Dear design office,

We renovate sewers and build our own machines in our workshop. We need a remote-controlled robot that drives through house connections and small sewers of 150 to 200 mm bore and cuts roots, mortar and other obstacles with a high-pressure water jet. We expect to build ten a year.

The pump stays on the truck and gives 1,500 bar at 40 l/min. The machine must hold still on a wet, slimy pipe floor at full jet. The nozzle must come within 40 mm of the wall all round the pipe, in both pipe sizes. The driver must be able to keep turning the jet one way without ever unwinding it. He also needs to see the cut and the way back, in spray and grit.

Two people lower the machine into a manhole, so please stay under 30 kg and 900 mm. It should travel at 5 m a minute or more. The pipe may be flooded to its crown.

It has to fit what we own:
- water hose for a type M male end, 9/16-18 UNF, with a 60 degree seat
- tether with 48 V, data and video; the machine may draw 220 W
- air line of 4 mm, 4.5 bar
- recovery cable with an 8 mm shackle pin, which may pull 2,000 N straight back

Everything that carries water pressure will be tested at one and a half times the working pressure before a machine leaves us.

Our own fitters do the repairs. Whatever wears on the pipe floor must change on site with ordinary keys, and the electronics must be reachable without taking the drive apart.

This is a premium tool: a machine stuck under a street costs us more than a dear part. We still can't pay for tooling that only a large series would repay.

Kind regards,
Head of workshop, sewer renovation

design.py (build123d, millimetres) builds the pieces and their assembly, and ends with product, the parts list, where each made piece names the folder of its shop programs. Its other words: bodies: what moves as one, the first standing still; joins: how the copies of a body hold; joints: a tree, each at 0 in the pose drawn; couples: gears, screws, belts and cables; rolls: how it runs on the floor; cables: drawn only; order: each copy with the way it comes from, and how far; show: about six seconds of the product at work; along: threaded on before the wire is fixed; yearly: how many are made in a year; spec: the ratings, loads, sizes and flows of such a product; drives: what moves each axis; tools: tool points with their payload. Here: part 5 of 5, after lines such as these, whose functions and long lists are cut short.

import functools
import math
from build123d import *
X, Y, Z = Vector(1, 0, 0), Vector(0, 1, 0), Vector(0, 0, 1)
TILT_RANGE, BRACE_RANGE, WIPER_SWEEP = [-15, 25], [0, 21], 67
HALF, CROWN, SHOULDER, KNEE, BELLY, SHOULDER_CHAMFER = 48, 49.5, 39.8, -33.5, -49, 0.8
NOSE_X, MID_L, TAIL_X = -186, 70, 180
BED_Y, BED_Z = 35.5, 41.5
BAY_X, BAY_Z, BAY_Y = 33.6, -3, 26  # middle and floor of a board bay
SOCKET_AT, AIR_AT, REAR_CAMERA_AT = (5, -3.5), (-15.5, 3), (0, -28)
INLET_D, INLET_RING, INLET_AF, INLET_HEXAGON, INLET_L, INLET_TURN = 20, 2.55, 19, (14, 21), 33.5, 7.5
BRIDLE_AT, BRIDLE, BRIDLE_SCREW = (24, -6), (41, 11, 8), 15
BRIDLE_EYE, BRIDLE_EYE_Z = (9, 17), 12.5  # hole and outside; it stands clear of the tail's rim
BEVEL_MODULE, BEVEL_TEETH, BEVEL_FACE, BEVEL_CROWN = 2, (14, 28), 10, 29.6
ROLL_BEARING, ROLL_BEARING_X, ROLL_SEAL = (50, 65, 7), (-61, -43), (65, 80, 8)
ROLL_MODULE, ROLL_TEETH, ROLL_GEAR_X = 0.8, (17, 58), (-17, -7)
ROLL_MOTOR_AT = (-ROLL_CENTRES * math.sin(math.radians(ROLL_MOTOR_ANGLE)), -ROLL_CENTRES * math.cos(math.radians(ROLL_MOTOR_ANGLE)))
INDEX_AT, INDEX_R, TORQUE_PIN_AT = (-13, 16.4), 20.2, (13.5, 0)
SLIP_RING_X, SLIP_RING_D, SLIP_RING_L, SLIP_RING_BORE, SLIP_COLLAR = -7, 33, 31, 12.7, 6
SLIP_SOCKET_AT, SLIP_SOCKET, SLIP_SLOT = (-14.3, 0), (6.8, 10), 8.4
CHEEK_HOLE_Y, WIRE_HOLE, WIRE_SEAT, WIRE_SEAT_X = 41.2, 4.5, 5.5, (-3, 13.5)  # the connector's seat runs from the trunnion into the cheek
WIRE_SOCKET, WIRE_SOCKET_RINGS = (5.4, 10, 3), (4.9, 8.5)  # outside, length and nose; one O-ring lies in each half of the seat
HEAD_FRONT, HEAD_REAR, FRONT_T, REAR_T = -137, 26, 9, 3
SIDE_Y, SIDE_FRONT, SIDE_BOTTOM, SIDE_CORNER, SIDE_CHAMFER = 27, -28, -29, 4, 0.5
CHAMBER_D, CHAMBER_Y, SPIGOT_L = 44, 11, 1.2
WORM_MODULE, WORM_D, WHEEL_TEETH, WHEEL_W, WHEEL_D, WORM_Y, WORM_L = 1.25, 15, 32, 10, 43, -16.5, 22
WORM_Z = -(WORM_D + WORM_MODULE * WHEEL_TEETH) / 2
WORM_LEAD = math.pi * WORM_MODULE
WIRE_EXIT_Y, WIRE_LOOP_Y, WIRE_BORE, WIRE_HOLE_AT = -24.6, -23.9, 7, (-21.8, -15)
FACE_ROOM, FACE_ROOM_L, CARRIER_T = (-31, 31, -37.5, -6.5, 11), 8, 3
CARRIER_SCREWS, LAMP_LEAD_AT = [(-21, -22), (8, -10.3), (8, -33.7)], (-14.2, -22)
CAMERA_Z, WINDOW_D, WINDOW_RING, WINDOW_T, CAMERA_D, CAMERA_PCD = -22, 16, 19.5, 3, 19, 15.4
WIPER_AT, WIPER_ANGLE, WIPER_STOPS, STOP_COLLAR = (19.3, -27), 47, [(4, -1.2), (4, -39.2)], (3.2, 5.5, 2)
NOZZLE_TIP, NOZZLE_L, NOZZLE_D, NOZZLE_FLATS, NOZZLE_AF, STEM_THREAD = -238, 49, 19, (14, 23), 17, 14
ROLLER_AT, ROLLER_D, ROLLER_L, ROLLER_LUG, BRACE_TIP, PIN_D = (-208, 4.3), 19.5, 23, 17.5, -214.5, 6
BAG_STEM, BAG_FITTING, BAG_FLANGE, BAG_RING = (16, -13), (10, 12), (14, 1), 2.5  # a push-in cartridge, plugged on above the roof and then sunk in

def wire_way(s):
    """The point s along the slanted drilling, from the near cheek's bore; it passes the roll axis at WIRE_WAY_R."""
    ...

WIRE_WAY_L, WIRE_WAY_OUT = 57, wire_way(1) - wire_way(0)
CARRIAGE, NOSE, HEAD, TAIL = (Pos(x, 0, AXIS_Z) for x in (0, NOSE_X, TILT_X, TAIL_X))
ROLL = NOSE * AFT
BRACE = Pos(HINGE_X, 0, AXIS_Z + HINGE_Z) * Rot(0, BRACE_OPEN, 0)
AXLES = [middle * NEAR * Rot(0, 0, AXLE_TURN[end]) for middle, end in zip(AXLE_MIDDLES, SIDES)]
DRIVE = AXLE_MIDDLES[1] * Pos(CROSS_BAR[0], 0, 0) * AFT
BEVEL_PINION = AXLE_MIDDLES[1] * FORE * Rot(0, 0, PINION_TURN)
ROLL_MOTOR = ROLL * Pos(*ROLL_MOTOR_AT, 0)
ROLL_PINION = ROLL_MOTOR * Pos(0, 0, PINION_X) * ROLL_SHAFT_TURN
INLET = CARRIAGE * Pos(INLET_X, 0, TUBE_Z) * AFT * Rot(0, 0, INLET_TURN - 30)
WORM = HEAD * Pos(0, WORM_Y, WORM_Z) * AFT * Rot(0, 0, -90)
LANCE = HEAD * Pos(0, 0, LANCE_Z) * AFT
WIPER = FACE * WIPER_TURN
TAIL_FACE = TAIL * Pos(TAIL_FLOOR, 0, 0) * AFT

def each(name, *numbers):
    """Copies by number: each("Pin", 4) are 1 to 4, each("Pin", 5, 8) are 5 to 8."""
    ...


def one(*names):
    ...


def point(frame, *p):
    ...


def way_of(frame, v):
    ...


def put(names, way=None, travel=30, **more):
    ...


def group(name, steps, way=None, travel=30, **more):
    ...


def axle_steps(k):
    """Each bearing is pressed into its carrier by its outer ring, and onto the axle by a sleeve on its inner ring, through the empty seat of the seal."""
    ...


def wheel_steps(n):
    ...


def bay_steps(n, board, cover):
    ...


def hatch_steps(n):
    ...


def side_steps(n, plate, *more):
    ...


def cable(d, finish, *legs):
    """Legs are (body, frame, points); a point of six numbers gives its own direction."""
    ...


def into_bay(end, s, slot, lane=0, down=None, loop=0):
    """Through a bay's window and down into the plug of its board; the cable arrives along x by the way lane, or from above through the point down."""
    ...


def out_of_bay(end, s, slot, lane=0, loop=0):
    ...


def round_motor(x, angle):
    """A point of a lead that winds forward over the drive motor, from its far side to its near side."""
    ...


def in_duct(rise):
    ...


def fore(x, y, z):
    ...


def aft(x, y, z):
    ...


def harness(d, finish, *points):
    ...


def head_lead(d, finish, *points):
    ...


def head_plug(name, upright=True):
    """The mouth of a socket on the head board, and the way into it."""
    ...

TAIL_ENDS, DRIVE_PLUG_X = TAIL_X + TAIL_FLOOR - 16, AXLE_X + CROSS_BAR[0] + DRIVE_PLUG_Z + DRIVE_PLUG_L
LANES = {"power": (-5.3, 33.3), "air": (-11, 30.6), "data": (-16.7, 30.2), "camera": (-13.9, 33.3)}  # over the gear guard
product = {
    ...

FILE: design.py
    # Screws, set screws and the ring nut go in with thread locker, which is not listed
    "joins": [
        *[[f"Seam dowel-{2 * k + n}", housing, "press"] for k, housing in enumerate(one("Front mid housing", "Rear mid housing", "Rear axle housing", "Rear axle housing")) for n in (1, 2)],
        *[[c, "Front axle housing-1", "press"] for c in each("Motor plate dowel", 2)],
        *[[f"Axle bearing outer-{n}", f"Bearing carrier-{n}", "press"] for n in range(1, 5)],
        *[[f"Axle bearing inner-{n}", f"Axle-{(n + 1) // 2}", "press"] for n in range(1, 5)],
        *[[f"Axle seal-{n}", f"Bearing carrier-{n}", "press"] for n in range(1, 5)],
        *[[f"Tyre-{n}", f"Wheel disc-{n}", "overmould"] for n in range(1, 5)],
        *[[f"{race} bearing {side}-{n}", seat_, "press"] for race, side, seat_ in (("Roll", "outer", "Nose-1"), ("Roll", "inner", "Spindle-1"),
                                                                                  ("Worm", "outer", "Head housing-1")) for n in (1, 2)],
        *[[c, "Head housing-1", "press"] for c in each("Side plate dowel", 2) + one("Wire hole plug")],
        *[[c, "Fork-1", "press"] for c in each("Tilt stop", 2)],
        *[[c, "Wiper arm-1", "press"] for c in each("Blade pin", 2)],
        *[[c, "Front plate-1", "glue"] for c in each("LED window", 6) + one("Window ring")],
        *[[c, wall, "glue"] for c, wall in zip(each("Thermal pad", 3), one("Front mid housing", "Front mid housing", "Head housing"))],
        *[one(a, b) + [how] for a, b, how in (
            ("Needle bearing", "Rear axle housing", "press"), ("Pinion bearing outer", "Rear axle housing", "press"), ("Pinion bearing inner", "Bevel pinion", "glue"), ("Fork plug", "Fork", "braze"),
            ("Torque pin", "Motor plate", "press"), ("Pinion bush", "Motor plate", "press"), ("Roll seal", "Nose", "press"), ("Flange dowel", "Spindle", "press"),
            ("Trunnion bush", "Gear side plate", "press"), ("Hinge pin", "Rear axle housing", "press"), ("Roller pin", "Brace plate", "press"),
            ("Lamp ring", "Lamp cover", "glue"), ("Lamp window", "Lamp ring", "glue"), ("Camera window", "Window ring", "glue"),
            ("Tilt sensor", "Gear side plate", "glue"), ("Tilt magnet", "Worm wheel", "glue"), ("Trunnion plug", "Gear trunnion", "glue"), ("Worm", "Tilt motor shaft", "glue"), ("Bag fitting", "Lower bag chamber", "glue"),
            ("Index magnet", "Spindle", "glue"), ("Bevel pinion", "Drive motor shaft", "glue"), ("Roll pinion", "Roll motor shaft", "glue"), ("Worm wheel", "Gear trunnion", "glue"),
            ("Chain guide", "Drive motor", "glue"), ("Bag plate", "Upper bag chamber", "glue"))],
        ["Trunnion bush-2", "Water side plate-1", "press"],
    ],
    "joints": [
        {"name": "travel", "type": "hinge", "on": "frame", "moves": "rear axle", "at": point(AXLES[1], 0, 0, 0), "axis": [0, 1, 0]},
        {"name": "front wheels", "type": "hinge", "on": "frame", "moves": "front axle", "at": point(AXLES[0], 0, 0, 0), "axis": [0, 1, 0]},
        {"name": "drive shaft", "type": "hinge", "on": "frame", "moves": "drive shaft", "at": point(DRIVE, 0, 0, 0), "axis": [1, 0, 0]},
        {"name": "swivel", "type": "hinge", "on": "frame", "moves": "fork", "at": point(ROLL, 0, 0, ROLL_BEARING_X[0]), "axis": [1, 0, 0]},
        {"name": "roll pinion", "type": "hinge", "on": "frame", "moves": "roll pinion", "at": point(ROLL_MOTOR, 0, 0, 0), "axis": [1, 0, 0]},
        {"name": "tilt", "type": "hinge", "on": "fork", "moves": "head", "at": point(HEAD, 0, 0, 0), "axis": [0, 1, 0], "range": TILT_RANGE},
        {"name": "worm", "type": "hinge", "on": "head", "moves": "worm", "at": point(WORM, 0, 0, 0), "axis": [1, 0, 0]},
        {"name": "wiper", "type": "hinge", "on": "head", "moves": "wiper", "at": point(WIPER, 0, 0, 0), "axis": [1, 0, 0], "range": [0, WIPER_SWEEP]},
        {"name": "brace", "type": "hinge", "on": "frame", "moves": "brace", "at": point(BRACE, 0, 0, 0), "axis": [0, 1, 0], "range": BRACE_RANGE},
        {"name": "roller", "type": "hinge", "on": "brace", "moves": "roller", "at": point(BRACE, ROLLER_AT[0], 0, ROLLER_AT[1]), "axis": [0, 1, 0]},
    ],
    "couples": [
        {"follows": "drive shaft", "drive": "travel", "ratio": -BEVEL_TEETH[1] / BEVEL_TEETH[0], "between": one("Bevel pinion", "Bevel gear")},
        {"follows": "front wheels", "drive": "travel", "between": each("Sprocket", 2), "belt": "Chain-1"},
        {"follows": "roll pinion", "drive": "swivel", "ratio": -ROLL_TEETH[1] / ROLL_TEETH[0], "between": one("Roll pinion", "Spindle")},
        {"follows": "worm", "drive": "tilt", "ratio": -WHEEL_TEETH, "between": one("Worm", "Worm wheel")},
    ],
    "rolls": {"along": [1, 0, 0], "wheels": [["front wheels", "Tyre-1"], ["front wheels", "Tyre-2"], ["travel", "Tyre-3"], ["travel", "Tyre-4"]], "driven_by": "travel"},
    "drives": [
        {"joint": "travel", "by": one("Drive motor", "Drive motor shaft"), "rated": 29, "peak": 43, "speed": 117, "brake": True},
        {"joint": "swivel", "by": one("Roll motor", "Roll motor shaft"), "rated": 15, "peak": 20, "speed": 120},
        # The swivel seals drag 2 N m on the roll axis and 9 N m on the tilt axis; jet and head ask 7 N m more of the tilt drive.
        # The tilt sensor gives the angle from power-up on, without a move; the stop pins stand 1 degree beyond the range, and are never run on.
        {"joint": "tilt", "by": one("Tilt motor", "Tilt motor shaft"), "rated": 20, "peak": 26, "speed": 10},
        {"joint": "wiper", "by": one("Wiper motor", "Wiper motor shaft"), "rated": 0.2, "peak": 0.3, "speed": 180},
        {"joint": "brace", "by": one("Lower bag chamber", "Upper bag chamber"), "rated": 300, "peak": 360, "speed": 5},
    ],
    "tools": [{"on": "Nozzle body-1", "at": point(LANCE, 0, 0, NOZZLE_TIP), "payload_kg": 0}],
    # Rails. The tether brings 48 V, 5 A for travel and roll, and 48 V, 1 A for the rest; the stop button at the surface cuts both, and dumps the pump.
    # The power board fuses both and makes 12 V, 3 A from the second; each board makes its own 5 or 3.3 V. With the motor rail off, the spring brake closes.
    # Its brake resistor holds the motor rail under 56 V, and a suppressor holds spikes under 87 V; all parts on it bear 100 V. The second feed has a suppressor too, and is switched off over 53 V.
    # A comparator on each driver board limits the current pulse by pulse, to 3.7 A for travel and to 1.67 A for roll, which are the peaks above.
    # Drive motor, 48 V 2.5 A, with its brake and encoder: front driver board. Roll motor, 48 V 1.25 A, with its encoder: rear driver board.
    # Tilt motor, 12 V 1.8 A, with its encoder, tilt sensor, 5 V, wiper motor, 12 V 0.2 A, lamps, 12 V 0.3 A, and front camera: head board, behind the slip ring.
    # The wiper ends each stroke on a stop, where its driver holds it to 0.3 A.
    # Index sensor, rear camera and the data pairs of the tether: controller board. The pull switch belongs to the tether's strain relief, and comes in on one pole. The air bag is filled from the surface.
    # Each run is a laced bundle of thin-wall ETFE cores, which are 1.27, 1.09, 0.81 and 0.69 across in 20, 22, 26 and 28 AWG.
    # The loom is made on the bench with all its plugs, and is laced to the chain guide before the housings slide over it; the plugs pass the bay windows before the slit grommets go in.
    # The guide's rail lies between the chain and the leads of the far side; all other leads run on the near side.
    # The nose's three leads have 125 to spare: they are plugged in sight with the nose 106 out, drawn back as it goes home, and stowed as a loop in their bays.
    # The head comes off at the connector in the near cheek; that lead is drawn through the fork's drillings before its socket is potted on.
    "cables": [
        harness(3, "red rubber", fore(TAIL_ENDS, 3, -1), (174, -3.5, 8), (160, -8.4, 25), fore(138, *LANES["power"]), fore(6, *LANES["power"]), fore(-21.6, -14.5, 31.8),
                *into_bay(-1, -1, 2.5, down=(16.6, 22.4))),  # tether to power board: 2 x 20 and 2 x 22 AWG
        harness(3, "blue rubber", fore(TAIL_ENDS, 3, -6), (174, -6, -4), (163, -17.5, 7), (154, -18.7, 22), fore(136, *LANES["data"]), fore(70, *LANES["data"]), fore(50, -16.4, 31),
                *into_bay(1, -1, 7, down=(17, 22))),  # tether to controller: 6 x 26 AWG
        harness(2.2, "black rubber", fore(TAIL_ENDS - 4, *REAR_CAMERA_AT), (176, -9, -27, 0, -1, 0.2), (176, -19.8, -14, 0, 0, 1), (176, -19.8, 16, 0, 0, 1), fore(158, *LANES["camera"]),
                fore(46, *LANES["camera"]), *into_bay(1, -1, 2.5, down=(16, 23))),  # rear camera to controller: 4 x 26 AWG
        harness(3, "grey rubber", *out_of_bay(-1, -1, 7, 1), *into_bay(1, -1, -7, 1)),  # power board to controller: 6 x 26 AWG
        harness(3, "red rubber", *out_of_bay(-1, -1, -2), (-BAY_X - 1, 0, 16.8, 0.05, 1, 0), (-BAY_X - 0.4, 11, 14.8, 0.03, 1, -0.22), *into_bay(-1, 1, 0)),  # power board to front driver: 2 x 20 and 2 x 26 AWG
        harness(3, "red rubber", *out_of_bay(-1, 1, 6, 1), *into_bay(1, 1, -8, 1)),  # front driver to rear driver: 2 x 22 and 2 x 26 AWG
        harness(2.6, "black rubber", *out_of_bay(-1, 1, -3.5), fore(-49, 13.8, 13), fore(DRIVE_PLUG_X, 13.8, 13)),  # front driver to drive motor: 2 x 20 AWG
        harness(2.6, "grey rubber", *out_of_bay(-1, 1, -7, -1), fore(DRIVE_PLUG_X, 17, 13)),  # front driver to brake and encoder: 6 x 26 AWG
        harness(2.8, "black rubber", *out_of_bay(1, 1, 7, loop=-1), (30, 15, 14.8, -1, -0.1, 0.1), fore(22, 14.2, 15.4), fore(4, 14.2, 15.4),
                *[round_motor(-14 - 12 * k, 90 + 45 * k) for k in range(4)], (-66, -6.5, -26, -1, 0.3, -0.45),
                fore(-84, *ROLL_MOTOR_AT)),  # rear driver to roll motor: 2 x 22 and 4 x 26 AWG
        harness(2.2, "brown rubber", aft(-174, *INDEX_AT), *in_duct(2.4), aft(-36, -19.8, 24), aft(-26, -19.8, 24), aft(21, -18.5, 29),
                *into_bay(1, -1, -2.5, down=(18.5, 20), loop=-1)),  # index sensor to controller: 3 x 26 AWG
        harness(3, "grey rubber", aft(NOSE_X + SLIP_RING_X + SLIP_SOCKET[1], *SLIP_SOCKET_AT), aft(-174, *SLIP_SOCKET_AT), *in_duct(-2.4),
                (-46, -17.5, 14, 1, -0.6, -0.3), *into_bay(-1, -1, -7, loop=1)),  # slip ring to power board: 2 x 22 and 4 x 26 AWG
        cable(2.8, "grey rubber", ("fork", HEAD, [fore(79, 3.2, -10), fore(66, 4.6, -14.2), fore(60.5, 4.8, -14.8), *[(*(wire_way(s) + X * out), *-WIRE_WAY_OUT) for s, out in ((44.5, 0), (5.2, 1))],
                                                 fore(32, -CHEEK_HOLE_Y - 0.8, 0.25), fore(WIRE_SEAT_X[1], -CHEEK_HOLE_Y, 0)])),  # slip ring to cheek socket: 10 x 28 AWG, three for each side of the supply
        cable(2.8, "grey rubber",  # trunnion plug to head board, with a loose turn round the trunnion: 10 x 28 AWG
              ("fork", HEAD, [(2, WIRE_SOCKET[0] / 2 - CHEEK_HOLE_Y, 0, 0, 1, 0), (2, -32.3, 0, 0, 1, 0), fore(-6.4, WIRE_LOOP_Y, 0), (-15.4, WIRE_LOOP_Y, 9, 0, 0, 1)]),
              ("head", HEAD, [aft(-4, WIRE_LOOP_Y, 19), (17.5, WIRE_LOOP_Y, 0, 0, 0, -1), fore(2, -23.2, -15), fore(-14, -23.2, -15), fore(-30, *WIRE_HOLE_AT), fore(-78.7, -23, -14.2),
                              (-87.2, -14.5, -14.7, 0, 1, -0.2), head_plug("slip ring", False)])),
        head_lead(2.4, "black rubber", (-97.5, WORM_Y + 9, WORM_Z - 2, 0, 1, -0.2), aft(-89, 1, -32), aft(-80, 1, -31), head_plug("tilt")),  # tilt motor: 8 x 28 AWG
        head_lead(1.2, "white rubber", (14, SPIGOT_L - SIDE_Y, -3, -0.3, 0.5, -0.8), (9, -23.5, -10.3), fore(0, -23, -12.6), fore(-16, -22.6, -12.9), fore(-34, -22, -12.9), fore(-46, -19, -13.2),
                  (-57.8, -9, -15.5, 0, 1, -0.3), head_plug("sensor", False)),  # tilt sensor: 3 x 32 AWG
        head_lead(1.6, "black rubber", aft(-95, *WIPER_AT), head_plug("wiper")),  # wiper motor: 2 x 28 AWG
        head_lead(1.6, "black rubber", aft(-107, 3, CAMERA_Z - 2), aft(-92.5, 8, -27), head_plug("camera")),  # front camera: 3 x 28 AWG
        head_lead(1.6, "white rubber", aft(HEAD_FRONT + FACE_ROOM_L - CARRIER_T, *LAMP_LEAD_AT), aft(-114, -14.2, -21), (-105.5, -13.6, -18, 1, 0.2, 0.35), (-99.8, -7.5, -17.6, 0, 1, -0.15),
                  head_plug("lamps", False)),  # lamps: 2 x 28 AWG
        harness(4, "blue plastic", fore(TAIL_ENDS, *AIR_AT), (165, -13.5, 16.5), fore(140, *LANES["air"]), fore(60, *LANES["air"]), fore(28, -12.6, 17.4),
                (*BAG_STEM, BED_Z - BAG_FITTING[1], 0, 0, 1)),  # air line to the bag
    ],
    "order": [
        put("Rear axle housing"), put("Needle bearing", -X, 30), put("Needle spacer", -X, 16), put(["Pinion bearing outer", "Pinion bearing inner"], -X, 12), put("Pinion shim", -X, 5),
        *group("drive motor", [put(["Drive motor", "Drive motor shaft"]), put("Pinion key", way_of(BEVEL_PINION, X), 14), put("Chain guide", Z, 20)], -X, 32),
        put(each("Drive motor screw", 4), X, 122), put("Bevel pinion", X, 112), put("Gear guard", X, 90), *[put(c, X, 95) for c in each("Guard screw", 2)],
        put("Bevel gear", path=[[0, -1.8, 0], [85, 0, 0]]), put("Sprocket-2", X, 85), *axle_steps(2),
        put(each("Seam dowel", 5, 6), -X, 12), put(each("Seam dowel", 7, 8), X, 12),
        *group("rear mid housing", [put("Rear mid housing"), put("Seam seal-3", X, 5), put(each("Seam dowel", 3, 4), -X, 12)], -X, 215), put(each("Seam screw", 4), X, 20),
        *group("front mid housing", [put("Front mid housing"), put("Seam seal-2", X, 5), put("Seam seal-1", -X, 5), put(each("Seam dowel", 2), -X, 12), put("Relief valve", -Z, 20),
                                     put("Chain keeper", -X, 60), put(each("Keeper screw", 3), Y, 30)], -X, 145),
        put("Front axle housing", -X, 75), *[put(f"Tie screw-{n}", path=[[-91, 0, 0], [0, 25 * (-1) ** n, 0]]) for n in range(1, 5)],
        put("Axle spacer", -X, 80), put("Sprocket-1", -X, 90), *axle_steps(1),
        put("Chain", in_place="threaded"),
        put(each("Motor plate dowel", 2), -X, 12),

        # Nose, fork, roll motor and swivel are built up on the bench, where each fit is in sight; they take no pressure until the front axle housing backs the motor plate
        *group("nose", [
            # A tube backs the front bearing's inner ring while the spindle goes in; the rear bearing follows under a sleeve on both rings, with the spindle's face on the anvil
            put("Nose"), put(["Roll bearing outer-1", "Roll bearing inner-1"], -X, 20), put("Roll seal", -X, 12), put("Spindle", -X, 70),
            put(["Roll bearing outer-2", "Roll bearing inner-2"], X, 45), put("Index magnet", X, 12), put("Ring nut", X, 40), put("Flange dowel", -X, 8), put("Spindle seal", -X, 5),
            *group("fork", [put("Fork"), put("Fork plug", Y, 16), put(each("Tilt stop", 2), -X, 10), *group("water shaft", [put("Water shaft"), put("Port seal-1", -X, 20)], X, 30),
                            put(["Slip ring rotor", "Slip ring stator"], X, 75), put("Slip ring set screw", Z, 10),
                            *group("cheek socket", [put("Cheek socket"), put("Socket seal-1", -X, 8), put("Socket seal-2", X, 8)], -X, 18)], -X, 105),
            put(each("Flange screw", 6), -X, 16),
            *group("roll motor", [put("Motor plate"), put("Torque pin", -X, 12), put("Pinion bush", -X, 8), put("Index sensor", X, 12), put(["Roll motor", "Roll motor shaft"], X, 26),
                                  put(each("Roll motor screw", 3), -X, 16), put("Roll pinion", -X, 22), put("Pinion set screw", way_of(ROLL_PINION, X), 6), put("Pinion bracket", -X, 24),
                                  put(each("Pinion bracket screw", 2), -X, 30)], X, 58),
            put(each("Motor plate screw", 2), X, 16),
            *group("roll swivel", [put("Roll swivel block"), *group("riser plug", [put("Riser plug"), put("Riser plug seal", -Z, 5)], -Z, 14), put("Roll swivel seal", -X, 26), put("Roll back-up ring", -X, 24), put("Gland seal", -X, 5),
                                   *group("roll gland", [put("Roll gland"), put("Stem seal", -X, 6)], -X, 22), put(each("Drain seal", 3), Y, 5)], X, 34),
            put(each("Roll block screw", 4), X, 16), put("Nose seal", X, 5),
        ], -X, 106),
        put(each("Upper nose screw", 2), X, 24), *[put(f"Lower nose screw-{n}", path=[[13, 0, 0], [0, 16 * (-1) ** n, 0]]) for n in (1, 2)], put(each("Drain screw", 3), Y, 42),
        *group("tail", [put("Tail"), put("Seam seal-4", -X, 5), put("Tether socket", X, 26), put("Air port", X, 26), put("Rear camera", X, 30), put("Tow bridle", X, 10),
                        put(each("Bridle screw", 2), X, 20)], X, 20), put(each("Tail screw", 4), -X, 16),
        # The tube is screwed in by the inlet's hexagon, which draws both its cones tight
        *group("pressure tube", [put("Pressure tube"), put("Port seal-2", -X, 20), put("Port seal-3", X, 20), *group("inlet", [put("Inlet"), put("Inlet seal", -X, 6)], X, 22)], X, 370),
        put("Inlet plate", X, 24), put(each("Inlet screw", 2), X, 16),
        *group("transfer tube", [put("Transfer tube"), *[put(f"Transfer {ring_}-{n}", X * (-1) ** n, 4) for n in (1, 2) for ring_ in ("back-up ring", "seal")]], -X, 14),
        *group("head", [
            put("Head housing"), put("Wire hole plug", X, 10),
            *group("tilt swivel", [put("Tilt swivel block"), put("Bore plug-1", Z, 10), put("Tilt back-up ring-1", Y, 28), put("Tilt swivel seal-1", Y, 26), put("Lantern ring", Y, 24),
                                   put("Tilt swivel seal-2", Y, 18), put("Tilt back-up ring-2", Y, 16), put("Tilt gland", Y, 14)], Z, 48),
            *group("water trunnion", [put("Water trunnion"), put("Bore plug-2", -Y, 10)], Y, 48), *side_steps(2, "Water side plate"), put(each("Swivel block screw", 2), Y, 28),
            put(["Thrust bearing outer-1", "Thrust bearing inner-1"], X, 55), put(["Worm bearing outer-1", "Worm bearing inner-1"], X, 50),
            *group("gear trunnion", [put("Gear trunnion"), put("Trunnion plug", X, 12), *group("worm wheel", [put("Worm wheel"), put("Tilt magnet", -Y, 6)], Y, 14)], -Y, 28),
            put("Chamber seal", -Y, 12), *side_steps(1, "Gear side plate", put("Tilt sensor", Y, 6)), put("Worm", X, 70, lead=WORM_LEAD, at=point(WORM, 0, 0, 0)),
            put(["Worm bearing outer-2", "Worm bearing inner-2"], X, 16), put(["Thrust bearing outer-2", "Thrust bearing inner-2"], X, 12), put("Worm shim", X, 8),
            *group("worm cap", [put("Worm cap"), put("Rear plate seal", X, 5)], X, 10), put("Rear plate", X, 6), put(each("Rear plate screw", 3), X, 12),
            # The motor goes onto the worm in sight, guided by its spigot, and is screwed down last
            *group("tilt motor", [put("Motor bracket"), put(["Tilt motor", "Tilt motor shaft"], -X, 16), put(each("Tilt motor screw", 3), X, 16)], path=[[-11.5, 0, 0], [0, 0, -35]]),
            put("Worm set screw", -Z, 18), put(each("Bracket screw", 2), -Z, 38),
            put("Thermal pad-3", -Z, 32), put(each("Board spacer", 13, 14), -Z, 32), put("Head board", -Z, 30), put(each("Board screw", 13, 14), -Z, 34),
            *group("camera", [put("Camera carrier"), put("Front camera", X, 14), put(["Wiper motor", "Wiper motor shaft"], X, 12), put(each("Camera screw", 4), -X, 14),
                              *group("wiper shaft", [put("Wiper shaft"), put("Wiper seal", -X, 12)], -X, 8), put("Wiper set screw", way_of(WIPER, X), 6)], -X, 46),
            put("Lamp board", -X, 22), put(each("Lamp board screw", 3), -X, 16), put("Front plate seal", -X, 16),
            *group("front plate", [put("Front plate"), put("Window ring", -X, 8), put("Camera window", -X, 6), put(each("LED window", 6), -X, 14), put(each("Stop collar", 2), -X, 4),
                                   put(each("Wiper stop", 2), -X, 8)], -X, 18),
            put(each("Front screw", 4), -X, 20), put(each("Corner screw", 2), -X, 16),
            *group("wiper arm", [put("Wiper arm"), put("Wiper blade", X, 7), put(each("Blade pin", 2), way_of(WIPER, Y), 9)], -X, 6), put("Wiper screw", -X, 10),
            put("Head cover seal", -Z, 6), put("Head cover", -Z, 6), put(each("Head cover screw", 4), -Z, 10),
            put("Lance", -X, 150), put("Hood", Z, 36), put(each("Hood screw", 4), Z, 40),
        ], -X, 35),
        put(each("Cheek cap", 2), -X, 20), put(each("Cap screw", 4), -X, 24), put("Test port seal", -Y, 6), put("Test port screw", -Y, 16),
        put("Nozzle stem", -X, 45), put("Stem nut", -X, 50), put("Nozzle body", -X, 26), put("Orifice", -X, 16),
        put(each("Thermal pad", 2), -Y, 25), *bay_steps(1, "Power board", "Side cover-1"), *bay_steps(2, "Driver board-1", "Side cover-2"), *bay_steps(3, "Driver board-2", "Side cover-3"),
        {"group": "lamp cover", "steps": [put("Lamp cover"), *group("lamp", [put("Lamp ring"), put("Lamp window", Y, 6)], -Y, 6)]}, *bay_steps(4, "Controller board", "@lamp cover"),
        *hatch_steps(1), *hatch_steps(2), put(each("Belly screw seal", 2), -Z, 8), put(each("Belly screw", 2), -Z, 14), put("Fill valve", Z, 16),
        *group("bag", [put("Lower bag chamber"), *group("bag fitting", [put("Bag fitting"), put("Bag fitting seal", -Z, 13)], -Z, 5)], Z, 18),
        put(each("Bag strip", 2), Z, 10), put(each("Strip screw", 8), Z, 12),
        *group("brace", [put("Brace plate"), put("Brace roller", -X, 20), put("Roller pin", -Y, 38), put("Upper bag chamber", way_of(BRACE, -Z), 12), put("Bag plate", way_of(BRACE, -Z), 6),
                         put("Bag clamp", way_of(BRACE, -Z), 10), put(each("Bag screw", 2), way_of(BRACE, -Z), 16)], Z, 20), put("Hinge pin", -Y, 60),
        *[step for n in range(1, 5) for step in wheel_steps(n)],
    ],
    "show": [
        {"move": {"travel": -150}, "seconds": 1.2},
        {"move": {"brace": 20, "wiper": WIPER_SWEEP}, "seconds": 0.7},
        {"light": True, "seconds": 0.2},
        {"move": {"tilt": 22, "wiper": 0}, "seconds": 0.7},
        {"move": {"tilt": 0}, "seconds": 0.5},
        {"move": {"swivel": 90}, "seconds": 0.6},
        {"move": {"tilt": 22}, "seconds": 0.5},
        {"move": {"tilt": 0}, "seconds": 0.5},
        {"move": {"swivel": 360, "travel": -190}, "seconds": 1.5, "steady": True},
    ],
    "spec": {
        "size": [760, 2 * HALF, None], "grams": 26000, "volts": 48, "watts": 220, "mates": [["Inlet-1", "9/16-18"]],
        "loads": [{"on": "Nozzle body-1", "newtons": 365, "way": [1, 0, 0], "at": point(LANCE, 0, 0, NOZZLE_TIP)}, {"in": "Pressure tube-1", "bar": 1500},
                  {"on": "Tow bridle-1", "newtons": 2000, "way": [1, 0, 0], "at": point(TAIL_FACE, *BRIDLE_AT, BRIDLE_EYE_Z + BRIDLE_EYE[0] / 2)}],
        "flows": [{"of": "water", "bar": 1500, "in": point(INLET, 0, 0, INLET_L - 4), "out": point(LANCE, 0, 0, NOZZLE_TIP + 1.5), "bore": 1.4}],
    },
}
